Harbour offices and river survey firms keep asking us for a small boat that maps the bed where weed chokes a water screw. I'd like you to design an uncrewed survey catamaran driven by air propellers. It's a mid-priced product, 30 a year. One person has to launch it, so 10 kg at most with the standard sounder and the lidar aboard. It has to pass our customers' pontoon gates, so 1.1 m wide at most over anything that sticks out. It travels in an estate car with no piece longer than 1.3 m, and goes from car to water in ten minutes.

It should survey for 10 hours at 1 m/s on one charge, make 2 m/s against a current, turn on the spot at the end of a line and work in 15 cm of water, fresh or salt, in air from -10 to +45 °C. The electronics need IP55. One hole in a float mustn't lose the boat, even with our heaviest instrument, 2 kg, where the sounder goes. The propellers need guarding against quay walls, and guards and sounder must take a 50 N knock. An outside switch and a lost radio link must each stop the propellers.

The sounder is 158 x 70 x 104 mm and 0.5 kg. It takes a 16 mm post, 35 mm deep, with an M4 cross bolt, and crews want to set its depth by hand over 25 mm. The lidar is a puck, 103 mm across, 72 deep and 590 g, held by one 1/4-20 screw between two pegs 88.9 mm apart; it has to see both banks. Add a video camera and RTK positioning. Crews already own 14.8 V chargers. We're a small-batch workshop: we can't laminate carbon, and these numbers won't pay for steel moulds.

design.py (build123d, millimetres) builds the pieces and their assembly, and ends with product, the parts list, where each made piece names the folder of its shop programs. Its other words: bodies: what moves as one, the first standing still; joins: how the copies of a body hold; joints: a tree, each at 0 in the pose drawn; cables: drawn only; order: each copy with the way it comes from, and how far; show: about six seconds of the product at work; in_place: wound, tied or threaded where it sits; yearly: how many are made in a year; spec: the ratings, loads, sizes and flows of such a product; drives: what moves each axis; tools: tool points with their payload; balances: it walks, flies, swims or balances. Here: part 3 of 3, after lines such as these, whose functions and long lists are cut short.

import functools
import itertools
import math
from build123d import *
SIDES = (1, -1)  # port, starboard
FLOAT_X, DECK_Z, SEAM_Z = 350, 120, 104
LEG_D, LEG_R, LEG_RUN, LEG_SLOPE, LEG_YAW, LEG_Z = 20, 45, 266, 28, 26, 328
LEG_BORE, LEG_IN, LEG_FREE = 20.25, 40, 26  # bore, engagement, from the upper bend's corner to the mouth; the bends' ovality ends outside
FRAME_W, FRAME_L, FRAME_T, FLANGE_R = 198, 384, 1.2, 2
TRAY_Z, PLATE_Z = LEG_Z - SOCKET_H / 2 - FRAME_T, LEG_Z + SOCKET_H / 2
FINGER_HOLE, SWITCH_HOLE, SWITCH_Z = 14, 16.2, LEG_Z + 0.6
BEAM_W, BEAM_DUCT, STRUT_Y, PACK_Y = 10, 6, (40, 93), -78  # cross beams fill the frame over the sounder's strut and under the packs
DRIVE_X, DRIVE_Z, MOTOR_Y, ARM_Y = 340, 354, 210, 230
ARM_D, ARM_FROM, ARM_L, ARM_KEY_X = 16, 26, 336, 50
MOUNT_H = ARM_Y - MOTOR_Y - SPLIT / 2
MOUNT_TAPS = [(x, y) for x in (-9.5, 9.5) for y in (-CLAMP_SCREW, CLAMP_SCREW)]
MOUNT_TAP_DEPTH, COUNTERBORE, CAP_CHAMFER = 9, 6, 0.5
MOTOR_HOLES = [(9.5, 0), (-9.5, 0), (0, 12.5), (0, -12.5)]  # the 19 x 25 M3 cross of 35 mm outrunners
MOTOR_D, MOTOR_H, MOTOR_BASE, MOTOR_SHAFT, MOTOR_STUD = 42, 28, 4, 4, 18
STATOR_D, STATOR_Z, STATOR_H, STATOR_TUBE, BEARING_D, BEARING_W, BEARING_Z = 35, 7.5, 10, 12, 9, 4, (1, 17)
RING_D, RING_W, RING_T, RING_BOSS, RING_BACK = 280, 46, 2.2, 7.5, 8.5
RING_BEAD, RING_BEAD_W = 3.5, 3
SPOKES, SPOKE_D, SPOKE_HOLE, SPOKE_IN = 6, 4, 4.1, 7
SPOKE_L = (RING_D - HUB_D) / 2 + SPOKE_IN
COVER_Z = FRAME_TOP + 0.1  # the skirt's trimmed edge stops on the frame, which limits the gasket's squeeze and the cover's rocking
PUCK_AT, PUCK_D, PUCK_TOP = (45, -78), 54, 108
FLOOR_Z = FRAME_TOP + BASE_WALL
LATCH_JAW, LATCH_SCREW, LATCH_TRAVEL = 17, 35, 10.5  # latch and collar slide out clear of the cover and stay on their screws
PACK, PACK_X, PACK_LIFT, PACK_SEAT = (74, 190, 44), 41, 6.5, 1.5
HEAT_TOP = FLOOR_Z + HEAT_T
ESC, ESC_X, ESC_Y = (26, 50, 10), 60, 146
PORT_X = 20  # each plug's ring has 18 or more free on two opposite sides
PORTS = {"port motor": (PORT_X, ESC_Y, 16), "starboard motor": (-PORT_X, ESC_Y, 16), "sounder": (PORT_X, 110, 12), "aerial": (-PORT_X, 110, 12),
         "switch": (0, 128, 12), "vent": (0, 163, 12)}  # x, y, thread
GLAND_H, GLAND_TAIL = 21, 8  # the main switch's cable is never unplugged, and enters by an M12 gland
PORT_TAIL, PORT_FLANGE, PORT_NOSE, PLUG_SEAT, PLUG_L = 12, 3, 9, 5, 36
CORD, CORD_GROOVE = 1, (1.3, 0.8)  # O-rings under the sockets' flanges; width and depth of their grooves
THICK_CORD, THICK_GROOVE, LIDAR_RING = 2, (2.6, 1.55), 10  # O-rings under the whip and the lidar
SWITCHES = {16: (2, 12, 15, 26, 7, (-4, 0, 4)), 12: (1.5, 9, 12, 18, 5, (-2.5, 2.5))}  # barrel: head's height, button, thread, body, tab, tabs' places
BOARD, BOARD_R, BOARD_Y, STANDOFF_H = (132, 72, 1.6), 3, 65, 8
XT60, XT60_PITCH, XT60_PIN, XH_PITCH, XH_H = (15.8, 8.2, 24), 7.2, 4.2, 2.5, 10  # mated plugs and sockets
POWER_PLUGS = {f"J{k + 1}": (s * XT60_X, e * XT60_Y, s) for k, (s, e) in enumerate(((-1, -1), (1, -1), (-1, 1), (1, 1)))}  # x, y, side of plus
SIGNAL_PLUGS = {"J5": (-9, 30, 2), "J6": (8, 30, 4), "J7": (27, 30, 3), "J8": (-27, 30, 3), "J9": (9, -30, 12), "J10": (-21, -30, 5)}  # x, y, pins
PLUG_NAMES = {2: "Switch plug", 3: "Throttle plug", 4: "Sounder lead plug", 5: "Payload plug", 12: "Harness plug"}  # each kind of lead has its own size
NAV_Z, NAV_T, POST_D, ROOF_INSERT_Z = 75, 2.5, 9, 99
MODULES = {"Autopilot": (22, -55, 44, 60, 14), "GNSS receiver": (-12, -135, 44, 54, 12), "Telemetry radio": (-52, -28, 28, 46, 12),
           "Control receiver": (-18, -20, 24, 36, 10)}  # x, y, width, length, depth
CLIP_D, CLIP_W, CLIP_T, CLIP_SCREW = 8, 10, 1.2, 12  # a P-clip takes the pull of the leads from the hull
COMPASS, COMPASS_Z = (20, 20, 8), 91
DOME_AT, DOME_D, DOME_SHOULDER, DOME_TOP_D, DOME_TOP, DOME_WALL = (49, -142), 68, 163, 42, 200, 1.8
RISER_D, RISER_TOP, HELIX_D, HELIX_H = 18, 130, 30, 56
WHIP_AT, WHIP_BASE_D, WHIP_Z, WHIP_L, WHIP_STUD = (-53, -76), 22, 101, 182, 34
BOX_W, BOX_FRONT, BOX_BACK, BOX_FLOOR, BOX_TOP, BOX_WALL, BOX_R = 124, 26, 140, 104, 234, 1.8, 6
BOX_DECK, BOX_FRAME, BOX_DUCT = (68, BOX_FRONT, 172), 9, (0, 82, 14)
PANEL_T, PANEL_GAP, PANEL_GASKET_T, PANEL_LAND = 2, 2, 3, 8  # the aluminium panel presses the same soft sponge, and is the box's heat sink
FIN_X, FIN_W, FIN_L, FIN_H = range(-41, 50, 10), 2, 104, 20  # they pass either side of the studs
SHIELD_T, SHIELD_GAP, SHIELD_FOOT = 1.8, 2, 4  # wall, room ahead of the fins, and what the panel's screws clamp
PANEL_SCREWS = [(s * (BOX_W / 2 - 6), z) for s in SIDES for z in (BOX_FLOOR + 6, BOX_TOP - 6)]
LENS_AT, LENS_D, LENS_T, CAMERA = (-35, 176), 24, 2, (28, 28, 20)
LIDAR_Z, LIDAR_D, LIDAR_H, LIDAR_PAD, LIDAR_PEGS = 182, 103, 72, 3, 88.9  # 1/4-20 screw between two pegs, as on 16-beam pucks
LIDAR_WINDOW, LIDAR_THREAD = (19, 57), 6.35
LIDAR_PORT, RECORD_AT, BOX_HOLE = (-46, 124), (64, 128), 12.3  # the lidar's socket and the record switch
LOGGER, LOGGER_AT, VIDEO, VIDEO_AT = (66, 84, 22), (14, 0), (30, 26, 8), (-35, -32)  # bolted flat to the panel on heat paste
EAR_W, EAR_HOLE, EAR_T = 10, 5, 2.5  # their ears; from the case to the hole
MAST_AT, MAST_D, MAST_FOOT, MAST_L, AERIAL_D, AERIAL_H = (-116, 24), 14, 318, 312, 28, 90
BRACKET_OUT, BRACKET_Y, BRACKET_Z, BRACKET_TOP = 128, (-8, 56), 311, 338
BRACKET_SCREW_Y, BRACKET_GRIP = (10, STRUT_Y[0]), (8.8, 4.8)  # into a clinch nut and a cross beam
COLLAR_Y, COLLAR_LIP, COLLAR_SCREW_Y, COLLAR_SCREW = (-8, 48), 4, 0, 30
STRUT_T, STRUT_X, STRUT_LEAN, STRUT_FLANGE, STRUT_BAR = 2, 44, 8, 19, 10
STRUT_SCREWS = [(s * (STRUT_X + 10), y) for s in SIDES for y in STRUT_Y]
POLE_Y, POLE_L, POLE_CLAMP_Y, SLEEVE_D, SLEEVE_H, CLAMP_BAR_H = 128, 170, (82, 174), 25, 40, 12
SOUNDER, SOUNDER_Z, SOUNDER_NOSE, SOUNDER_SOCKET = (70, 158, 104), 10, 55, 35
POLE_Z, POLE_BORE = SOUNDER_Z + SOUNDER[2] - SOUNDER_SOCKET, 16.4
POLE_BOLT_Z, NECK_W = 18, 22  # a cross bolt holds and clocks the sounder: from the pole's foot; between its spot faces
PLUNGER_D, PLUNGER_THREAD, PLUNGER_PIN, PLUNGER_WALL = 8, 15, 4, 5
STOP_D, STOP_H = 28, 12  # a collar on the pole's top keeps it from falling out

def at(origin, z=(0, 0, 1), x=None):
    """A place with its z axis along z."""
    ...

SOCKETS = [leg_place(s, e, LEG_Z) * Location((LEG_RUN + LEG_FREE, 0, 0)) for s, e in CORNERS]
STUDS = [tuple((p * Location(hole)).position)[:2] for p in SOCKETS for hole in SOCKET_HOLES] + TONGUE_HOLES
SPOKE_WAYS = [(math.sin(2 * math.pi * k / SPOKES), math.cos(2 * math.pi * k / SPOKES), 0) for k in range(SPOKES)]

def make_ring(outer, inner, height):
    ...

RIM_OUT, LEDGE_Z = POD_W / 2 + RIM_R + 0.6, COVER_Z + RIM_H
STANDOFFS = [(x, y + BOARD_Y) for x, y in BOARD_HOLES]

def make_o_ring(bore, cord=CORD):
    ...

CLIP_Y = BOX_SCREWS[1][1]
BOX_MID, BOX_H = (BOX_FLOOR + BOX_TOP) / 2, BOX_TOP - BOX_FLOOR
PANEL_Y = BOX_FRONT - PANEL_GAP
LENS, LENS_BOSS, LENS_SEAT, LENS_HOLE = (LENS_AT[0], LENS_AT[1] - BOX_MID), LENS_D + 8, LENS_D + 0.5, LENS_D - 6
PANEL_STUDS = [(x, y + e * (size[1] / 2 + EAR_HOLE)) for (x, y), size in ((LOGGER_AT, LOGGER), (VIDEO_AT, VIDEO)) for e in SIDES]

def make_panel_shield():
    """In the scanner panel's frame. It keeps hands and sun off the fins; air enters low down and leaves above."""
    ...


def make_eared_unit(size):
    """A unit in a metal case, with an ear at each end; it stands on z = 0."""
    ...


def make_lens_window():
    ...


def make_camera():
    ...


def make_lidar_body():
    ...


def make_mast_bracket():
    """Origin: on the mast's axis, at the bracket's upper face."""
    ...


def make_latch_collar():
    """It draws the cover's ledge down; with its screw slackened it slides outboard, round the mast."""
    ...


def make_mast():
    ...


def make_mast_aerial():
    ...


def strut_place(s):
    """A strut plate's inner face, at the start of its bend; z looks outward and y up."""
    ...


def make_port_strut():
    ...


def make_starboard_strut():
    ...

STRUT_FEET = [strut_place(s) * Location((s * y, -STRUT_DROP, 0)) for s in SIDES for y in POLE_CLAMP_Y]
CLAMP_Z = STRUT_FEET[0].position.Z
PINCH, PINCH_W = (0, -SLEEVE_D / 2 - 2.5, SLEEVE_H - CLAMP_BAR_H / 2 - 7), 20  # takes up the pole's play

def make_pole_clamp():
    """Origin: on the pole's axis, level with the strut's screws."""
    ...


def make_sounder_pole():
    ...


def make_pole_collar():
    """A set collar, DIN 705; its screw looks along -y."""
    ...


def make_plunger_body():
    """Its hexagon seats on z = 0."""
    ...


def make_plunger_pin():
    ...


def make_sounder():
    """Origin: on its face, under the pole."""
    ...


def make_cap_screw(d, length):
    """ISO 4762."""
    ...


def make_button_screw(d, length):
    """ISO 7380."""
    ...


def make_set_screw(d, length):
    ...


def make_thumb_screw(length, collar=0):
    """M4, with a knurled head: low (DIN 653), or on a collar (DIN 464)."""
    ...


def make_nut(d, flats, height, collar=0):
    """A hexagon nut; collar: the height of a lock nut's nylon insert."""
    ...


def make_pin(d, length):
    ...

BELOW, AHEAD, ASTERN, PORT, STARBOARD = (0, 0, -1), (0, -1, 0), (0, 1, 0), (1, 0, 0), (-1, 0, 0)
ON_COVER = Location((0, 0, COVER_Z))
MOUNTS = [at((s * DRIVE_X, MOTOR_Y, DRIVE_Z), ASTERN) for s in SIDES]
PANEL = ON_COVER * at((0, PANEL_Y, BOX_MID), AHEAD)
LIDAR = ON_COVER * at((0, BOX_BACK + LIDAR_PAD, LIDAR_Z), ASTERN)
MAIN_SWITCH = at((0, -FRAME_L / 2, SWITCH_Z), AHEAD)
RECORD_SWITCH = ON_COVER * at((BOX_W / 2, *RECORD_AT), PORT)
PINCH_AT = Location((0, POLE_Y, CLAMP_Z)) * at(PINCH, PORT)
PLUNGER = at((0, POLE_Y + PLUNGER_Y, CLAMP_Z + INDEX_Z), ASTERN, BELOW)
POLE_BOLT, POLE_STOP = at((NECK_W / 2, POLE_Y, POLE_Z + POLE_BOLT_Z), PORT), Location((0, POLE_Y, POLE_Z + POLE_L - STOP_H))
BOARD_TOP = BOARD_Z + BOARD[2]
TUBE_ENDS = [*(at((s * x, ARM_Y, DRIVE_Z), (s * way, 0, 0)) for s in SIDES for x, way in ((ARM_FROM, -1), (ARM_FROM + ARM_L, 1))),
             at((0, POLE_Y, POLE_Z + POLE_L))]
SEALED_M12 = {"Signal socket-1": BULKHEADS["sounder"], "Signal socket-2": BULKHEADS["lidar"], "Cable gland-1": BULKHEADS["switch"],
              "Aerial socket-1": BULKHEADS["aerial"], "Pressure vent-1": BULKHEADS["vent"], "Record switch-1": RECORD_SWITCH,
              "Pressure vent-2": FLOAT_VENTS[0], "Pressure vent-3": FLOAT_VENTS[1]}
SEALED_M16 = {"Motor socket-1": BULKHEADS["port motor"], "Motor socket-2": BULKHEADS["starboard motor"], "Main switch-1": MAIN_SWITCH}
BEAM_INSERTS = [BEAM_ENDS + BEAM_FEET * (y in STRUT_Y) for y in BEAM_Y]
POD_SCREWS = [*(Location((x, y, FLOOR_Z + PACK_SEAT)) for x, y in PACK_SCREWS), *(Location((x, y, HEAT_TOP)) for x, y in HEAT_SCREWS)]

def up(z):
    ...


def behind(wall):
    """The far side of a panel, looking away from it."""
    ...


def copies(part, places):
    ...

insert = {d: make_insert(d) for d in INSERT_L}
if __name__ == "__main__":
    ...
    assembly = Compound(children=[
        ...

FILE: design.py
        PANEL * make_panel_shield(),  # Panel shield-1
        *copies(insert[3], [ON_COVER * at((x, PANEL_Y, z), AHEAD) for x, z in PANEL_SCREWS]),  # M3 insert
        *copies(make_cap_screw(3, 12), [ON_COVER * at((x, PANEL_Y - PANEL_T - SHIELD_FOOT, z), AHEAD) for x, z in PANEL_SCREWS]),  # Panel screw
        PANEL * Location((*LENS, PANEL_T + FIN_H - LENS_T)) * make_lens_window(),  # Lens window-1
        PANEL * Location(LENS) * make_camera(),  # Camera-1
        *copies(make_pin(3, 10), [PANEL * at((x, y, PANEL_T), BELOW) for x, y in PANEL_STUDS]),  # Panel stud
        PANEL * Location(LOGGER_AT) * behind(0) * make_eared_unit(LOGGER),  # Scanner logger-1
        PANEL * Location(VIDEO_AT) * behind(0) * make_eared_unit(VIDEO),  # Video transmitter-1
        *copies(make_nut(3, 5.5, 2.4, 1.6), [PANEL * Location(p) * behind(EAR_T) for p in PANEL_STUDS]),  # Panel nut
        LIDAR * make_lidar_body(),  # Lidar body-1
        LIDAR * up(LIDAR_WINDOW[0]) * make_ring(LIDAR_D - 2, LIDAR_D - 8, LIDAR_WINDOW[1] - LIDAR_WINDOW[0]),  # Lidar window-1
        LIDAR * up(-THICK_GROOVE[1] / 2) * make_o_ring(LIDAR_RING, THICK_CORD),  # Lidar O-ring-1
        LIDAR * behind(LIDAR_PAD + 6) * make_cap_screw(LIDAR_THREAD, 15.9),  # Lidar screw-1
        Location((*MAST_AT, BRACKET_TOP)) * make_mast_bracket(),  # Mast bracket-1
        *copies(make_button_screw(4, 12), [at((-FRAME_W / 2 - grip, y, LEG_Z), STARBOARD) for y, grip in zip(BRACKET_SCREW_Y, BRACKET_GRIP)]),  # Bracket screw
        Location((MAST_AT[0], COLLAR_SCREW_Y, BRACKET_TOP)) * insert[4],  # M4 insert-8
        Location((*MAST_AT, BRACKET_TOP)) * make_latch_collar(),  # Latch collar-1
        Location((MAST_AT[0], COLLAR_SCREW_Y, LEDGE_Z + COLLAR_LIP)) * make_thumb_screw(COLLAR_SCREW),  # Collar screw-1
        Location((*MAST_AT, MAST_FOOT)) * make_mast(),  # Mast-1
        Location((*MAST_AT, MAST_FOOT + MAST_L)) * make_mast_aerial(),  # Mast aerial-1
        strut_place(1) * make_port_strut(),  # Port strut-1
        strut_place(-1) * make_starboard_strut(),  # Starboard strut-1
        *copies(make_button_screw(4, 10), [at((x, y, TRAY_Z - STRUT_T), BELOW) for x, y in STRUT_SCREWS]),  # Strut screw
        *copies(make_button_screw(4, 10), [foot * up(STRUT_T) for foot in STRUT_FEET]),  # Strut screw
        Location((0, POLE_Y, CLAMP_Z)) * make_pole_clamp(),  # Pole clamp-1
        *copies(insert[4], [*STRUT_FEET, PINCH_AT * behind(PINCH_W / 2)]),  # M4 insert
        PINCH_AT * up(PINCH_W / 2) * make_thumb_screw(20, 6),  # Pinch screw-1
        PLUNGER * make_plunger_body(),  # Plunger body-1
        PLUNGER * make_plunger_pin(),  # Plunger pin-1
        PLUNGER * behind(PLUNGER_WALL) * make_nut(PLUNGER_D, 13, 4),  # Plunger nut-1
        Location((0, POLE_Y, POLE_Z)) * make_sounder_pole(),  # Sounder pole-1
        Location((0, POLE_Y, SOUNDER_Z)) * make_sounder(),  # Sounder-1
        POLE_BOLT * make_cap_screw(4, 30),  # Sounder bolt-1
        POLE_BOLT * behind(NECK_W) * make_nut(4, 7, 3.2, 1.8),  # Sounder nut-1
        POLE_STOP * make_pole_collar(),  # Pole collar-1
        POLE_STOP * at((0, -STOP_D / 2, STOP_H / 2), AHEAD) * make_set_screw(6, (STOP_D - ARM_D) / 2),  # Pole collar screw-1
    ])


# ---------------------------------------------------------------- product

def made(name, material, finish, **more):
    return {name: {"folder": name.lower().replace(" ", "_"), "material": material, "finish": finish, **more}}


def bought(name, sold_as, material, finish, grams, *threads, **more):
    return {name: {"bought": sold_as, "material": material, "finish": finish, "grams": grams, **({"threads": list(threads)} if threads else {}), **more}}


def standard(name, sold_as, finish="stainless steel"):
    return {name: {"bought": sold_as, "finish": finish}}


def thread(male, d, pitch, z0, z1, x=0, y=0):
    return {"male": male, "d": d, "pitch": pitch, "from": [x, y, z0], "to": [x, y, z1]}


def socket_threads(d):
    return thread(True, d, 1, -PORT_TAIL, 0), thread(True, d, 1, PORT_FLANGE, PORT_FLANGE + PORT_NOSE)


def plug_thread(d):
    return thread(False, d, 1, 0, PORT_FLANGE + PORT_NOSE - PLUG_SEAT)


def named(piece, first, last=None):
    return [f"{piece}-{n}" for n in range(first, (last or first) + 1)]


def joined(pieces, host, how):
    return [[piece, host, how] for piece in pieces]


def put(pieces, way=(0, 0, 1), travel=30):
    return {"put": [pieces] if isinstance(pieces, str) else pieces, "from": list(way), "travel": travel}


def put_in_box(pieces, way):
    """Through the scanner housing's open front, then along way to its seat."""
    return {"put": pieces, "path": [list(way), [0, -BOX_BACK, 0]]}


def group(name, first, *steps):
    return {"group": name, "steps": [{"put": [first]}, *steps]}


def way_of(place, local=(0, 0, 1)):
    """A place's own direction, in the boat's frame."""
    return tuple((place * Location(local)).position - place.position)


def put_sealed(*pieces):
    """Each takes its O-ring, and goes into its hole."""
    steps = []
    for piece in pieces:
        size, places = ("M12", SEALED_M12) if piece in SEALED_M12 else ("M16", SEALED_M16)
        out = way_of(places[piece])
        steps += [group(piece.lower(), piece, put(f"{size} O-ring-{list(places).index(piece) + 1}", [-v for v in out], 40)), put(f"@{piece.lower()}", out, 40)]
    return steps


def cable(d, colour, *corners, radius=None):
    """A cable along straight runs, bent round each corner."""
    corners, radius = [Vector(c) for c in corners], radius or 3.4 * d
    ways = [(b - a).normalized() for a, b in zip(corners, corners[1:])]
    through = [(corners[0], ways[0])]
    for corner, a, b in zip(corners[1:], ways, ways[1:]):
        back = radius * math.tan(math.radians(a.get_angle(b)) / 2)
        through += [(corner - a * back, a), (corner + b * back, b)]
    through.append((corners[-1], ways[-1]))
    return {"d": d, "finish": f"{colour} rubber", "through": [["boat", [round(v, 2) for v in p], [round(v, 3) for v in w]] for p, w in through]}


def arch(d, colour, start, end, top):
    return cable(d, colour, start, (*start[:2], top), (*end[:2], top), end)


def on_board(plug, pole=0):
    """Where a lead enters one of the board's plugs; pole: 1 plus, -1 minus."""
    if plug in POWER_PLUGS:
        x, y, plus = POWER_PLUGS[plug]
        return x + pole * plus * XT60_PITCH / 2, y + BOARD_Y, BOARD_TOP + XT60[2]
    x, y, _ = SIGNAL_PLUGS[plug]
    return x, y + BOARD_Y, BOARD_TOP + XH_H


def inside(port):
    return (*PORTS[port][:2], FLOOR_Z + PORT_TAIL)


def outside(port):
    return (*PORTS[port][:2], FLOOR_Z - PLUG_SEAT - PLUG_L)


def on_panel(x, y, depth):
    """A point so far behind the scanner panel."""
    return x, PANEL_Y + depth, COVER_Z + BOX_MID + y


def to_clip(start, level, side, aft, dx, dz):
    """A lead's slack loop from the hull to the cover, and on through the clip there."""
    z = COVER_Z + NAV_Z - CLIP_T - CLIP_D / 2 + dz
    return start, (*start[:2], level), (side, start[1], level), (side, aft, level), (dx, aft, z), (dx, CLIP_Y - 22, z)


def switch_tabs(place, barrel):
    return tuple((place * up(CORD_GROOVE[1] - sum(SWITCHES[barrel][3:5]))).position)


def face_of(name, axis, side):
    """The x (axis 0) or y (axis 1) of a navigation module's side."""
    return MODULES[name][axis] + side * MODULES[name][axis + 2] / 2


def drive_cables(s, port, power, signal):
    """Supply, throttle and the three phases of one air drive; the phases hang in a drip loop and run through the arm."""
    esc_top, base_y, (x, y, z) = HEAT_TOP + ESC[2], MOTOR_Y - MOTOR_BASE / 2, on_board(signal)
    leads = [arch(3.2, colour, on_board(power, pole), (s * (ESC_X - 4 * pole), ESC_Y - 18, esc_top), LEAD_Z) for pole, colour in POLES]
    leads.append(cable(1.6, "white", (x, y, z), (x, y, z + 7), (s * 54, 110, z + 7), (s * 54, 110, esc_top - 5), (s * 54, ESC_Y - ESC[1] / 2, esc_top - 5)))
    x, y, z = outside(port)
    for k in (-1, 0, 1):
        leads.append(arch(PHASE_D, "black", (s * ESC_X, y + 4 * k, esc_top), (x, y + 4 * k, inside(port)[2]), esc_top + 12))
        near, level, far = x + s * k * (PHASE_D + 0.1), DRIVE_Z - k * (PHASE_D + 0.1), s * (ARM_FROM + ARM_L + 10)
        leads.append(cable(PHASE_D, "black", (near, y, z), (near, y, LOOP_Z + 20), (near, y + 20, LOOP_Z), (near - 4 * s, ARM_Y - 20, LOOP_Z),
                           (near - 4 * s, ARM_Y, LOOP_Z + 20), (near - 4 * s, ARM_Y, level), (far, ARM_Y, level), (far, base_y, level),
                           (s * (DRIVE_X + STATOR_D / 2), base_y, level)))
    return leads


def leg_steps(k):
    top = way_of(SOCKETS[k - 1], (1, 0, 0))
    return [group(f"leg {k}", f"Leg-{k}", put(f"Snap button-{k}", top, 45), put(f"Snap button-{k + 4}", BELOW, 60)),
            put(f"@leg {k}", [-v for v in top], LEG_IN + 5)]


def bulkheads(k):
    return [*named("Wide bulkhead", 2 * k - 1, 2 * k), f"Narrow bulkhead-{k}"]


def float_steps(k):
    feet = (2 * k - 1, 2 * k)
    return [group(f"rear anchor {k}", f"Rear anchor-{k}", put(named("Anchor insert", 4 * k - 3, 4 * k - 2)), put(f"M12 socket nut-{k + 4}", BELOW, 10)),
            group(f"front anchor {k}", f"Front anchor-{k}", put(named("Anchor insert", 4 * k - 1, 4 * k))),
            group(f"float {k}", f"Float hull-{k}", put(f"@rear anchor {k}", travel=DECK_Z), put(f"@front anchor {k}", travel=DECK_Z),
                  put(bulkheads(k), travel=DECK_Z), put(f"Float deck-{k}"), *put_sealed(f"Pressure vent-{k + 1}"), put(named("Leg foot", *feet)),
                  put(named("Foot plate", *feet)), put(named("Foot screw", 4 * k - 3, 4 * k))),
            put(f"@float {k}", BELOW, LEG_IN + 5)]


def motor_parts(k):
    return [f"Motor {part}-{k}" for part in ("base", "stator", "bell", "clip")] + [
        copy for ring in ("outer", "inner") for copy in named(f"Motor bearing {ring} ring", 2 * k - 1, 2 * k)]


def drive_steps(k):
    spokes = [(f"Spoke-{SPOKES * (k - 1) + n + 1}", way_of(MOUNTS[k - 1], way)) for n, way in enumerate(SPOKE_WAYS)]
    (first, first_way), others = spokes[0], spokes[1:]
    return [group(f"drive {k}", f"Motor mount-{k}", put(f"Arm key-{k + 2}", ASTERN), put(first, first_way),
                  put(f"Guard ring-{k}", first_way, RING_BOSS + 2), *(put(spoke, way, SPOKE_L + 5) for spoke, way in others),
                  put(motor_parts(k), AHEAD), put(named("Motor screw", 4 * k - 3, 4 * k), ASTERN), put(f"Motor arm-{k}", ASTERN),
                  put(f"Mount cap-{k}", ASTERN), put(named("Clamp screw", 4 * k - 3, 4 * k), ASTERN),
                  *(put(f"Cable bush-{n}", way_of(TUBE_ENDS[n - 1])) for n in (2 * k - 1, 2 * k))),
            put(f"@drive {k}"), put(f"Arm cap-{k}"), put(named("Arm bolt", 4 * k - 3, 4 * k)), put(named("Arm nut", 4 * k - 3, 4 * k), BELOW)]


def rotor(k, propeller):
    return [f"Motor bell-{k}", f"Motor clip-{k}", *named("Motor bearing inner ring", 2 * k - 1, 2 * k), propeller, f"Propeller washer-{k}", f"Propeller nut-{k}"]


POLES, PHASE_D = ((1, "red"), (-1, "black")), 2.4
LEAD_Z, LOOP_Z, LINK_Z = BOARD_TOP + XT60[2] + 11.2, 250, COVER_Z + NAV_Z - 7  # levels of the power leads, the drip loops and the signal links
PACK_TOP, SLACK_Z = FLOOR_Z + PACK_LIFT + PACK[2], COVER_Z + NAV_Z - 14  # the cover's leads lie in loops, so that it can be set beside the pod
LIDAR_SIDE, DUCT_Y = COVER_Z + LIDAR_PORT[1], BOX_DUCT[1]
OUTRUNNER = "brushless outrunner motor 3510, 630 KV, 14.8 V 22 A 300 W, M6 propeller stud, stainless bearings"
LIDAR_UNIT = "16-beam lidar puck, 9-18 V 8 W, IP67"
PLUNGER_UNIT = "index plunger M8x1, pin 4, travel 4, no rest position, stainless"
ORANGE, BLACK, WHITE, ANODISED = "#ee7a1c", "black plastic", "white plastic", "black anodised"
NAV_MODULES = [f"{name}-1" for name in MODULES]
BOARD_PLUGS = [*named("Pack plug", 1, 2), *named("Drive plug", 1, 2), *(f"{name}-1" for name in PLUG_NAMES.values()), "Throttle plug-2"]

product = {
    "name": "Air-propeller catamaran survey drone (uncrewed boat)",
    "yearly": 30,
    "pieces": {
        **made("Float hull", "ASA", f"{ORANGE} plastic"),
        **made("Float deck", "ASA", f"{ORANGE} plastic"),
        **made("Wide bulkhead", "foam", "grey foam"),
        **made("Narrow bulkhead", "foam", "grey foam"),
        **made("Front anchor", "PA12", "black paint"),
        **made("Rear anchor", "PA12", "black paint"),
        **made("Leg foot", "acetal (POM)", BLACK),
        **made("Foot plate", "aluminium 5052-H32", "aluminium"),
        **made("Leg", "aluminium 6061-T4", ANODISED),
        **made("Leg socket", "aluminium 6061-T6", ANODISED),
        **made("Frame plate", "aluminium 5052-H32", ANODISED),
        **made("Frame tray", "aluminium 5052-H32", ANODISED),
        **made("Cross beam", "PA12", BLACK),
        **made("Arm bracket", "PA12", BLACK),
        **made("Arm cap", "PA12", BLACK),
        **made("Motor arm", "aluminium 6061-T6", ANODISED),
        **made("Motor mount", "aluminium 6061-T6", ANODISED, threads=[thread(False, 3, 0.5, MOUNT_H, MOUNT_H - MOUNT_TAP_DEPTH, *p) for p in MOUNT_TAPS]),
        **made("Mount cap", "aluminium 6061-T6", ANODISED),
        **made("Spoke", "aluminium 7075-T6", ANODISED),
        **made("Guard ring", "PA12", f"{ORANGE} paint"),
        **made("Pod base", "ABS", BLACK),
        **made("Pod cover", "ASA", WHITE),
        **made("Cover gasket", "foam", "black foam"),

        **made("Cover latch", "PA12", BLACK),
        **made("Battery tray", "PA12", BLACK),
        **made("Heat plate", "aluminium 5052-H32", "aluminium"),
        **made("Power board", "FR4", "green"),
        **made("Navigation tray", "PA12", "grey plastic"),
        **made("Antenna dome", "PA12", "white paint"),
        **made("Whip base", "PA12", "black paint"),
        **made("Scanner housing", "PA12", "black paint"),
        **made("Scanner panel", "aluminium 6061-T6", ANODISED),
        **made("Panel gasket", "foam", "black foam"),
        **made("Panel shield", "PA12", WHITE),
        **made("Mast bracket", "PA12", BLACK),
        **made("Latch collar", "PA12", WHITE),
        **made("Mast", "aluminium 6061-T6", ANODISED),
        **made("Port strut", "aluminium 5052-H32", ANODISED),
        **made("Starboard strut", "aluminium 5052-H32", ANODISED),
        **made("Pole clamp", "PA12", BLACK),
        **made("Sounder pole", "aluminium 6061-T6", ANODISED),
        **bought("Motor base", OUTRUNNER, "aluminium 7075", ANODISED, 12, *(thread(False, 3, 0.5, 0, MOTOR_BASE, *p) for p in MOTOR_HOLES)),
        **bought("Motor stator", OUTRUNNER, "copper on silicon steel", "copper", 46),
        **bought("Motor bell", OUTRUNNER, "aluminium and steel", ANODISED, 40, thread(True, 6, 1, MOTOR_H, MOTOR_H + MOTOR_STUD)),
        **bought("Motor bearing outer ring", OUTRUNNER, "stainless steel 420", "stainless steel", 0.6),
        **bought("Motor bearing inner ring", OUTRUNNER, "stainless steel 420", "stainless steel", 0.4),
        **bought("Motor clip", OUTRUNNER, "stainless spring steel 301", "stainless steel", 0.1),
        **bought("Port propeller", "air propeller 10 x 5.5, right hand, bore 6", "PA6-GF30", BLACK, 12),
        **bought("Starboard propeller", "air propeller 10 x 5.5, left hand, bore 6", "PA6-GF30", BLACK, 12),
        **bought("Motor controller", "sealed reversible brushless speed controller, 14.8 V 40 A", "aluminium", ANODISED, 28),
        **bought("Battery", "semi-solid lithium polymer pack 4S, 14.8 V 20 Ah, with its own protection board and thermistor", "lithium polymer", "blue plastic", 1200),
        **bought("Battery strap", "hook-and-loop strap 20 x 300", "webbing", "black fabric", 4, flexible=True),
        **bought("Pack plug", "XT60 female plug mated in its male board socket, 60 A", "PA6", "yellow plastic", 7),
        **bought("Drive plug", "XT60 male plug mated in its female board socket, 60 A", "PA6", "yellow plastic", 7),
        **{name: entry for pins, plug in PLUG_NAMES.items()
           for name, entry in bought(plug, f"JST XH plug mated in its board socket, {pins} pins, 3 A", "PA6", WHITE, round(0.1 + 0.14 * pins, 1)).items()},
        **bought("Motor socket", "sealed bulkhead socket M16, 3 pins, 25 A, IP67", "PA6-GF30", BLACK, 9, *socket_threads(16)),
        **bought("Motor plug", "sealed cable plug M16, 3 pins, 25 A, IP67, field-wireable", "PA6-GF30", BLACK, 12, plug_thread(16)),
        **bought("Signal socket", "sealed bulkhead socket M12, keyed, 4 A, IP67", "PA6-GF30", BLACK, 5, *socket_threads(12)),
        **bought("Signal plug", "sealed cable plug M12, keyed, 4 A, IP67, field-wireable", "PA6-GF30", BLACK, 7, plug_thread(12)),
        **bought("Aerial socket", "sealed coaxial bulkhead socket M12, 50 ohm, IP67", "brass", "nickel", 12, *socket_threads(12)),
        **bought("Aerial plug", "sealed coaxial cable plug M12, 50 ohm, IP67", "brass", BLACK, 12, plug_thread(12)),
        **bought("Pressure vent", "membrane vent plug M12, IP68", "PA6", "grey plastic", 2, thread(True, 12, 1, -8, 0)),
        **bought("Cable gland", "flanged cable gland M12 x 1.5 for an O-ring, cable 3 to 6, IP68", "PA6", "grey plastic", 3.9, thread(True, 12, 1.5, -GLAND_TAIL, 0)),
        **bought("Gland nut", "lock nut M12 x 1.5, hexagon 17", "PA6", "grey plastic", 0.8, thread(False, 12, 1.5, 0, 5)),
        **bought("M16 socket nut", "lock nut M16 x 1, hexagon 19", "PA6", BLACK, 0.5, thread(False, 16, 1, 0, 3)),
        **bought("M12 socket nut", "lock nut M12 x 1, hexagon 15", "PA6", BLACK, 0.3, thread(False, 12, 1, 0, 3)),
        **bought("Main switch", "panel push button 16 mm, latching, flush, 3 A", "stainless steel 304", "stainless steel", 16, thread(True, 16, 1, 0, -SWITCHES[16][2])),
        **bought("Main switch nut", "thin panel nut M16 x 1, hexagon 18", "brass", "nickel", 2.4, thread(False, 16, 1, 0, 3)),
        **bought("Switch boot", "adhesive-lined heat-shrink boot, 16 to 4", "polyolefin rubber", "black rubber", 1),
        **bought("Record switch", "panel push button 12 mm, latching, flush, 2 A", "stainless steel 304", "stainless steel", 5.8, thread(True, 12, 0.75, 0, -SWITCHES[12][2])),
        **bought("Record switch nut", "thin panel nut M12 x 0.75, hexagon 14", "brass", "nickel", 1.1, thread(False, 12, 0.75, 0, 3)),
        **bought("Autopilot", "autopilot module with inertial sensors and data logger, 5 V 2.5 W", "ABS", BLACK, 36),
        **bought("GNSS receiver", "RTK GNSS receiver module, L1/L2, 5 V 1 W", "aluminium", "aluminium", 25),
        **bought("Telemetry radio", "telemetry radio module 868 MHz, 5 V 1 W", "aluminium", "aluminium", 18),
        **bought("Control receiver", "remote control receiver module 2.4 GHz, 5 V 0.3 W", "ABS", BLACK, 8),
        **bought("Compass", "three-axis compass module, 5 V 0.05 W", "ABS", BLACK, 4),
        **bought("GNSS antenna", "helical GNSS antenna, L1/L2", "PC", BLACK, 20),
        **bought("Whip antenna", "whip antenna 868 MHz, M6 stud", "TPU", "black rubber", 14, thread(True, 6, 1, -WHIP_STUD, -10)),
        **bought("Mast aerial", "dipole antenna 2.4 GHz in a radome, spigot 12", "ASA", BLACK, 30),
        **bought("Lidar body", LIDAR_UNIT, "aluminium", ANODISED, 560, thread(False, LIDAR_THREAD, 1.27, 0, 8)),
        **bought("Lidar window", LIDAR_UNIT, "PC", "#10202c plastic", 30),
        **bought("Lidar screw", "socket cap screw 1/4-20 x 5/8", "stainless steel 316", "stainless steel", 6, thread(True, LIDAR_THREAD, 1.27, 0, -15.9)),
        **bought("Scanner logger", "lidar interface and logging computer module, 9-18 V 4 W", "aluminium", "aluminium", 95),
        **bought("Video transmitter", "video transmitter module 5.8 GHz with patch antenna, 9-18 V 2 W", "aluminium", "aluminium", 22),
        **bought("Camera", "video camera module with lens, barrel 14 x 19.5, 9-18 V 1 W", "ABS", BLACK, 18),
        **bought("Lens window", "glass window 24 x 2", "glass", "#b9d6c4 glass", 2.3),
        **bought("Sounder", "depth, speed and temperature sounder, 50/200 kHz, 12 V 2 W, IP68", "polyurethane", BLACK, 500),
        **bought("Pole collar", "set collar DIN 705, 16 x 28 x 12, M6", "aluminium 6061", ANODISED, 13,
                 {"male": False, "d": 6, "pitch": 1, "from": [0, -STOP_D / 2, STOP_H / 2], "to": [0, -ARM_D / 2, STOP_H / 2]}),
        **bought("Plunger body", PLUNGER_UNIT, "stainless steel 303", "stainless steel", 6, thread(True, PLUNGER_D, 1, -1, -PLUNGER_THREAD)),
        **bought("Plunger pin", PLUNGER_UNIT, "stainless steel pin with a PA6 knob", BLACK, 6),
        **bought("Snap button", "tube snap button 6 mm, single, for 20 mm tube", "stainless spring steel 301", "stainless steel", 3.7, flexible=True),
        **bought("Latch screw", "knurled thumb screw M4 x 35, low, head 16 x 3.5", "stainless steel 303", "blackened steel", 8.4, thread(True, 4, 0.7, 0, -LATCH_SCREW)),
        **bought("Collar screw", "knurled thumb screw M4 x 30, low, head 16 x 3.5", "stainless steel 303", "stainless steel", 7.9, thread(True, 4, 0.7, 0, -COLLAR_SCREW)),
        **bought("Pinch screw", "knurled thumb screw M4 x 20, with collar, head 16 x 9.5", "stainless steel 303", "stainless steel", 9.3, thread(True, 4, 0.7, 0, -20)),
        **{name: entry for module in MODULES
           for name, entry in bought(f"{module} tie", "cable tie 3.6 x 200, nylon, 180 N", "PA66", WHITE, 0.7, flexible=True).items()},
        **bought("Lead clip", "nylon P-clip 8 mm, 10 wide, M4, black", "PA6", BLACK, 0.7, flexible=True),
        **bought("Cable bush", "barbed push-in cable bush for 16 x 1 tube, bore 9", "rubber EPDM", "black rubber", 0.9),
        **bought("Tape pad", "double-sided foam tape pad 18 x 28 x 1", "foam", "grey foam", 0.3),
        **bought("Sealing washer", "bonded sealing washer M4, 4.5 x 7 x 1, NBR lip", "stainless steel 316", "stainless steel", 0.15),
        **standard("Whip O-ring", "ORING 6x2", "black rubber"),
        **standard("Lidar O-ring", "ORING 10x2", "black rubber"),
        **standard("M12 O-ring", "ORING 12x1", "black rubber"),
        **standard("M16 O-ring", "ORING 16x1", "black rubber"),
        **standard("Frame stud", "STUD M3x30"),
        **standard("Frame nut", "ISO10511 M3"),
        **standard("Clinch nut", "CLINCH M4"),
        **standard("Standoff", "STANDOFF M3x8"),
        **standard("M3 insert", "INSERT M3x6", "brass"),
        **standard("M4 insert", "INSERT M4x6", "brass"),
        **standard("Beam insert", "INSERT M4x6", "brass"),
        **standard("Anchor insert", "INSERT M5x10", "brass"),
        **standard("Foot screw", "ISO7380 M5x10"),
        **standard("Pod screw", "ISO7380 M4x8"),
        **standard("Strut screw", "ISO7380 M4x10"),
        **standard("Beam screw", "ISO7380 M4x8", "blackened steel"),
        **standard("Bracket screw", "ISO7380 M4x12"),
        **standard("Board screw", "ISO7380 M3x6"),
        **standard("Arm bolt", "ISO4762 M3x25"),
        **standard("Arm nut", "ISO10511 M3"),
        **standard("Clamp screw", "ISO4762 M3x12"),
        **standard("Motor screw", "ISO4762 M3x10"),
        **standard("Panel screw", "ISO4762 M3x12"),
        **standard("Panel stud", "STUD M3x10"),
        **standard("Panel nut", "ISO10511 M3"),
        **standard("Roof screw", "ISO4762 M4x30"),
        **standard("Clip screw", "ISO7380 M4x12"),
        **standard("Clip nut", "ISO10511 M4"),
        **standard("Latch stop nut", "ISO10511 M4"),
        **standard("Plunger nut", "ISO4035 M8x1"),
        **standard("Pole collar screw", "ISO4026 M6x6"),
        **standard("Sounder bolt", "ISO4762 M4x30"),
        **standard("Sounder nut", "ISO10511 M4"),
        **standard("Arm key", "ISO2338 3x10"),
        **standard("Propeller washer", "ISO7089 M6"),
        **standard("Propeller nut", "ISO7040 M6"),
        **standard("Whip nut", "ISO7040 M6")},
    "bodies": {"boat": ["Frame plate-1"], "port rotor": rotor(1, "Port propeller-1"), "starboard rotor": rotor(2, "Starboard propeller-1")},
    "joins": [
        *joined(named("Frame stud", 1, len(STUDS)) + named("Clinch nut", 1, len(POD_SCREWS)), "Frame plate-1", "press"),
        *joined(named("Clinch nut", 11, 12), "Frame tray-1", "press"),
        *joined(named("Standoff", 1, len(STANDOFFS)), "Heat plate-1", "press"),
        *joined(named("M3 insert", 1, 4) + named("M4 insert", 4, 7), "Scanner housing-1", "press"),
        *joined(named("Panel stud", 1, len(PANEL_STUDS)), "Scanner panel-1", "press"),
        *joined(named("M4 insert", 1, 3), "Antenna dome-1", "press"),
        *joined(named("Beam insert", 9, 10), "Cross beam-3", "press"),
        *joined(named("M4 insert", 9, 13), "Pole clamp-1", "press"),
        ["M4 insert-8", "Mast bracket-1", "press"],
        *(join for k in range(1, 5) for join in (
            [f"Snap button-{k}", f"Leg-{k}", "snap"], [f"Snap button-{k}", f"Leg socket-{k}", "snap"],
            [f"Snap button-{k + 4}", f"Leg-{k}", "snap"], [f"Snap button-{k + 4}", f"Leg foot-{k}", "snap"])),
        *(join for k in (1, 2) for join in (
            [f"Float hull-{k}", f"Float deck-{k}", "glue"], [f"M12 socket nut-{k + 4}", f"Rear anchor-{k}", "glue"],
            *([wall, f"Float {skin}-{k}", "glue"] for wall in (*bulkheads(k), f"Rear anchor-{k}", f"Front anchor-{k}") for skin in ("hull", "deck")),
            *joined(named("Anchor insert", 4 * k - 3, 4 * k - 2), f"Rear anchor-{k}", "press"),
            *joined(named("Anchor insert", 4 * k - 1, 4 * k), f"Front anchor-{k}", "press"),
            *joined(named("Beam insert", 4 * k - 3, 4 * k), f"Cross beam-{k}", "press"),
            *joined([f"Arm cap-{k}", f"Mount cap-{k}"], f"Motor arm-{k}", "clamp"),
            [f"Arm key-{k}", "Arm bracket-1", "glue"], [f"Arm key-{k + 2}", f"Motor mount-{k}", "glue"],
            *joined(named("Spoke", SPOKES * (k - 1) + 1, SPOKES * k), f"Motor mount-{k}", "glue"),
            *joined(named("Spoke", SPOKES * (k - 1) + 1, SPOKES * k), f"Guard ring-{k}", "glue"),
            *joined(named("Battery strap", 2 * k - 1, 2 * k), f"Battery-{k}", "tie"),  # closed by hook and loop
            *joined(named("Battery strap", 2 * k - 1, 2 * k), "Battery tray-1", "tie"),
            *joined(named("Cable bush", 2 * k - 1, 2 * k), f"Motor arm-{k}", "press"),
            [f"Motor controller-{k}", "Heat plate-1", "glue"])),  # heat-conducting adhesive tape
        *joined(BOARD_PLUGS, "Power board-1", "solder"),
        *joined([*named("Tape pad", 1, 4), "Compass-1", "GNSS antenna-1"], "Navigation tray-1", "glue"),
        *(join for k, name in enumerate(MODULES) for join in (
            [f"Tape pad-{k + 1}", f"{name}-1", "glue"], [f"{name} tie-1", f"{name}-1", "tie"], [f"{name} tie-1", "Navigation tray-1", "tie"])),
        *joined(["Lens window-1", "Camera-1"], "Scanner panel-1", "glue"),
        *joined(["Antenna dome-1", "Whip base-1", "Scanner housing-1"], "Pod cover-1", "glue"),  # bedded in sealant that can be cut
        *joined(["Mast bracket-1", "Mast aerial-1"], "Mast-1", "glue"),
        ["Cover gasket-1", "Pod base-1", "glue"],
        *joined(["Heat plate-1", "Battery tray-1"], "Pod base-1", "glue"),  # the screws hold them; this is sealant round the floor's holes
        ["Switch boot-1", "Main switch-1", "glue"],
        ["Cable bush-5", "Sounder pole-1", "press"],
        ["Pole clamp-1", "Sounder pole-1", "clamp"]],
    "joints": [
        {"name": f"{side} propeller", "type": "hinge", "on": "boat", "moves": f"{side} rotor", "at": [s * DRIVE_X, MOTOR_Y, DRIVE_Z], "axis": [0, -s, 0]}
        for s, side in zip(SIDES, ("port", "starboard"))],
    "drives": [
        {"joint": f"{side} propeller", "by": [f"Motor stator-{k}", f"Motor bell-{k}"], "rated": 0.2, "peak": 0.3, "speed": 8000 * 6}
        for k, side in ((1, "port"), (2, "starboard"))],
    "tools": [{"on": "Sounder pole-1", "at": [0, POLE_Y, POLE_Z], "payload_kg": 2}],
    "balances": True,  # it floats
    # Rails, from two 14.8 V 20 Ah packs that are never joined: each passes its own 25 A fuse and its own shunt, which carries all that it gives.
    #   drives, 14.8 V, 20 A peak each: J1 feeds J3 (starboard) and J2 feeds J4 (port), each through a soft-starting 1.4 mohm MOSFET, 2.5 mm2 leads
    #     and a 40 A controller; each motor (no encoder, no brake) on three 1.5 mm2 phases through its 25 A socket and its arm; throttle by J7 and J8.
    #     The packs' sockets are male and the drives' female, so that no pack fits behind a fuse.
    #   stop: both MOSFETs need the main switch on the bow and the autopilot's arming line (J9), which drops when the link is lost.
    #     The autopilot reads each pack's volts and amps, and whether a drive is live; it arms only if both drives were dead.
    #   electronics, 2.2 A at most: from either pack through a diode, a slow 3 A fuse and the 3 A main switch (gland, J5); from there
    #     5 V, 2 A, by J9: autopilot, and from it GNSS receiver, compass, telemetry radio and control receiver;
    #     12 V, 0.5 A, isolated converter behind a fast 0.75 A fuse: the sounder alone (J6, M12 socket, down its pole);
    #     payload, 14.4 V, 1.1 A, behind a fast 2 A fuse, by J10 and the roof duct: scanner logger, and from it lidar, camera, video and record switch.
    "cables": [
        *(arch(3.2, colour, (end[0], PACK_Y + PACK[1] / 2 - 9, PACK_TOP), end, PACK_TOP + 12)
          for plug in ("J1", "J2") for pole, colour in POLES for end in [on_board(plug, pole)]),
        *drive_cables(1, "port motor", "J4", "J7"),
        *drive_cables(-1, "starboard motor", "J3", "J8"),
        cable(4, "black", switch_tabs(MAIN_SWITCH, 16), (0, 66, SWITCH_Z), (0, 66, 294), (*PORTS["switch"][:2], 294), (*PORTS["switch"][:2], 382),
              (*on_board("J5")[:2], 382), on_board("J5")),
        cable(4, "black", (0, POLE_Y - 4.5, POLE_Z), (0, POLE_Y - 4.5, POLE_Z + 40), (0, POLE_Y, POLE_Z + 60), (0, POLE_Y, 274), (0, 76, 274),
              (PORT_X, 76, 240), (*outside("sounder")[:2], 240), outside("sounder")),
        cable(2.6, "grey", inside("sounder"), (*inside("sounder")[:2], 374), (*on_board("J6")[:2], 374), on_board("J6")),
        cable(2.8, "black", (*MAST_AT, MAST_FOOT + MAST_L - 20), (*MAST_AT, TRAY_Z - 2), (-88, MAST_AT[1], TRAY_Z - 2), (-74, 60, 296),
              (-64, 130, 280), (*outside("aerial")[:2], 280), outside("aerial")),
        cable(2, "brown", *to_clip(inside("aerial"), SLACK_Z - 6, -76, 174, -0.3, -2.9), (-20, 70, LINK_Z + 1), (-20, face_of("Control receiver", 1, 1), LINK_Z + 1)),
        cable(4, "grey", *to_clip(on_board("J9"), SLACK_Z, 62, 168, 1.9, 0), (32, 74, LINK_Z), (32, face_of("Autopilot", 1, 1), LINK_Z)),
        cable(3.5, "grey", *to_clip(on_board("J10"), SLACK_Z, -62, 166, -2.1, 0), (-2.1, DUCT_Y, LINK_Z + 1.8), on_panel(-2.1, -26, DUCT_Y - PANEL_Y),
              on_panel(-2.1, -26, LOGGER[2])),
        cable(3.5, "grey", (5, face_of("Autopilot", 1, -1), LINK_Z), (5, face_of("GNSS receiver", 1, 1), LINK_Z)),
        cable(3.5, "grey", (face_of("Autopilot", 0, -1), -31, LINK_Z + 2), (face_of("Control receiver", 0, 1), -31, LINK_Z + 2)),
        cable(3.5, "grey", (face_of("Autopilot", 0, -1), -45, LINK_Z), (face_of("Telemetry radio", 0, 1), -45, LINK_Z)),
        *(cable(1.2, colour, (PUCK_AT[0] + 6, y, COVER_Z + COMPASS_Z), (PUCK_AT[0] + 6, y, LINK_Z - 2), (face_of("Autopilot", 0, 1), y, LINK_Z - 2))
          for k, colour in ((1, "red"), (0, "white"), (-1, "black")) for y in [PUCK_AT[1] + 1.3 * k]),
        cable(2.5, "brown", (*DOME_AT, COVER_Z + RISER_TOP - 10), (*DOME_AT, LINK_Z), (face_of("GNSS receiver", 0, 1), DOME_AT[1], LINK_Z)),
        cable(1.8, "brown", (*WHIP_AT, COVER_Z + WHIP_Z - WHIP_STUD), (*WHIP_AT, LINK_Z - 8), (WHIP_AT[0], -64, LINK_Z - 8), (WHIP_AT[0], -59, LINK_Z - 2),
              (WHIP_AT[0], face_of("Telemetry radio", 1, -1), LINK_Z - 2), radius=5),
        cable(3.5, "grey", (3, face_of("Autopilot", 1, 1), LINK_Z), (3, DUCT_Y, LINK_Z), on_panel(3, -16, DUCT_Y - PANEL_Y), on_panel(3, -16, LOGGER[2])),
        *(cable(3, "grey", on_panel(*place, depth), on_panel(*place, 38), on_panel(-11, place[1], 38), on_panel(-11, place[1], LOGGER[2]))
          for place, depth in ((LENS, CAMERA[2]), (VIDEO_AT, VIDEO[2]))),
        cable(2.4, "grey", switch_tabs(RECORD_SWITCH, 12), (28, RECORD_AT[0], COVER_Z + RECORD_AT[1]), on_panel(28, -16, RECORD_AT[0] - PANEL_Y),
              on_panel(28, -16, LOGGER[2])),
        cable(4, "grey", (LIDAR_PORT[0], BOX_BACK - PORT_TAIL, LIDAR_SIDE), (LIDAR_PORT[0], 108, LIDAR_SIDE), on_panel(14, 0, 84), on_panel(14, 0, LOGGER[2])),
        cable(4, "black", (LIDAR_PORT[0], BOX_BACK + PLUG_SEAT + PLUG_L, LIDAR_SIDE), (LIDAR_PORT[0], 196, LIDAR_SIDE), (0, 196, 452), (0, 152, 452),
              (0, 152, COVER_Z + LIDAR_Z - LIDAR_D / 2))],
    "order": [
        {"put": ["Frame plate-1"]},
        put(named("Frame stud", 1, len(STUDS)), travel=40),
        put(named("Clinch nut", 1, len(POD_SCREWS)), BELOW),
        put(named("Leg socket", 1, 4), BELOW, 40),
        group("arm bracket", "Arm bracket-1", put(named("Arm key", 1, 2))),
        put("@arm bracket", BELOW, 40),
        *(group(f"beam {k}", f"Cross beam-{k}", *(put(f"Beam insert-{4 * k - 3 + n}", way_of(p)) for n, p in enumerate(BEAM_INSERTS[k - 1]))) for k in (1, 2, 3)),
        group("tray", "Frame tray-1", put("Clinch nut-11", PORT), put("Clinch nut-12", STARBOARD), put("@beam 1"), put("@beam 2"), put("@beam 3"),
              put(named("Beam screw", 1, 3), PORT), put(named("Beam screw", 4, 5), STARBOARD),
              *put_sealed("Main switch-1"), put("Main switch nut-1", ASTERN, 40), put("Switch boot-1", ASTERN)),
        put("@tray", BELOW, 40),
        put(named("Frame nut", 1, len(STUDS)), BELOW),
        group("mast bracket", "Mast bracket-1", put("M4 insert-8")),
        put("@mast bracket", STARBOARD),
        put(named("Bracket screw", 1, 2), STARBOARD, 40),
        group("strut", "Pole clamp-1", *(put(named("M4 insert", 2 * k + 9, 2 * k + 10), way_of(STRUT_FEET[2 * k])) for k in (0, 1)),
              put("M4 insert-13", STARBOARD), put("Pinch screw-1", PORT), put("Plunger nut-1"), put("Port strut-1", PORT), put("Starboard strut-1", STARBOARD),
              *(put(named("Strut screw", 2 * k + 5, 2 * k + 6), way_of(STRUT_FEET[2 * k])) for k in (0, 1))),
        put("@strut", BELOW),
        put(named("Strut screw", 1, 4), BELOW, 15),
        put("Pod base-1"),
        group("board", "Power board-1", put(BOARD_PLUGS)),
        group("heat plate", "Heat plate-1", put(named("Standoff", 1, len(STANDOFFS)), BELOW),
              *put_sealed(*named("Motor socket", 1, 2), "Signal socket-1", "Cable gland-1", "Aerial socket-1", "Pressure vent-1"),
              put([*named("M16 socket nut", 1, 2), *named("M12 socket nut", 1, 3), "Gland nut-1"]), put(named("Motor controller", 1, 2)), put("@board"),
              put(named("Board screw", 1, len(STANDOFFS)))),
        put("@heat plate"),
        put("Battery tray-1"),
        put(named("Sealing washer", 1, len(POD_SCREWS))),
        put(named("Pod screw", 1, len(POD_SCREWS))),
        put("Cover gasket-1"),
        *(step for k in range(1, 5) for step in leg_steps(k)),
        *float_steps(1), *float_steps(2),
        *drive_steps(1), *drive_steps(2),
        put(named("Battery", 1, 2), travel=60),
        {"put": named("Battery strap", 1, 4), "in_place": "threaded"},
        group("dome", "Antenna dome-1", put(named("M4 insert", 1, 3), BELOW, 45)),
        group("panel", "Scanner panel-1", put(named("Panel stud", 1, len(PANEL_STUDS)), AHEAD), put("Lens window-1", AHEAD),
              put(["Camera-1", "Scanner logger-1", "Video transmitter-1"], ASTERN), put(named("Panel nut", 1, len(PANEL_STUDS)), ASTERN)),
        group("scanner", "Scanner housing-1", put(named("M4 insert", 4, 7), BELOW), put(named("M3 insert", 1, 4), AHEAD),
              put("Lidar O-ring-1", ASTERN), put(["Lidar body-1", "Lidar window-1"], ASTERN), put("Lidar screw-1", AHEAD, 130), *put_sealed("Signal socket-2"),
              {"put": ["M12 socket nut-4"], "path": [[0, -20, 0], [15, 0, 15], [0, -BOX_BACK, 0]]},
              *put_sealed("Record switch-1"), put_in_box(["Record switch nut-1"], (-25, 0, 0)), put("Panel gasket-1", AHEAD), put("@panel", AHEAD),
              put("Panel shield-1", AHEAD), put(named("Panel screw", 1, 4), AHEAD, 40)),
        group("navigation", "Navigation tray-1", put(named("Tape pad", 1, 4), BELOW), put(NAV_MODULES, BELOW), put("Compass-1"),
              {"put": [f"{name} tie-1" for name in MODULES], "in_place": "tied"}, put("Lead clip-1", BELOW), put("Clip screw-1", BELOW), put("Clip nut-1")),
        group("cover", "Pod cover-1", put("@navigation", BELOW, 140), put("Whip base-1"), put("Whip O-ring-1"), put("Whip antenna-1", travel=40),
              put("Whip nut-1", BELOW), put("GNSS antenna-1"), put("@dome", travel=110), put("@scanner"), put(named("Roof screw", 1, 7), BELOW, 40)),
        put("@cover", travel=80),
        put("Cover latch-1", PORT),
        put("Latch screw-1", PORT, 40),
        {"put": ["Latch stop nut-1"], "path": [[-22, 0, 0], [0, 0, -40]]},
        put("Latch collar-1"),
        put("Collar screw-1", travel=40),
        group("mast", "Mast-1", put("Mast aerial-1")),
        put("@mast", travel=50),
        group("sounder", "Sounder-1", put("Sounder pole-1", travel=40), put("Sounder bolt-1", PORT, 40), put("Sounder nut-1", STARBOARD)),
        put("@sounder", BELOW, 90),
        put(["Plunger body-1", "Plunger pin-1"], ASTERN),
        put("Pole collar-1", travel=20),
        put("Pole collar screw-1", AHEAD, 15),
        put("Cable bush-5", travel=15),
        put([*named("Motor plug", 1, 2), "Signal plug-1", "Aerial plug-1"], BELOW),
        put("Signal plug-2", ASTERN),
        put(["Port propeller-1", "Starboard propeller-1"], AHEAD),
        put(named("Propeller washer", 1, 2), AHEAD),
        put(named("Propeller nut", 1, 2), AHEAD)],
    "show": [
        {"move": {"port propeller": 1440, "starboard propeller": 1440}, "seconds": 2.5, "steady": True},
        {"move": {"port propeller": 2160, "starboard propeller": 720}, "seconds": 1.5, "steady": True},
        {"move": {"port propeller": 3600, "starboard propeller": 2160}, "seconds": 2, "steady": True}],
    # Watts are a load sum for slow survey: lidar box 15, navigation 5, sounder 2, converters and diodes 2, two drives at 1.5 N each (about 1 m/s) 23.
    # Ten hours of it take 80% of the packs' 592 Wh; at full thrust the boat draws about 420 W
    "spec": {"grams": 9200, "size": [2 * (DRIVE_X + RING_BEAD) + RING_D, 1130, None], "volts": 14.8, "watts": 47, "run_hours": 10, "ip": 55}}
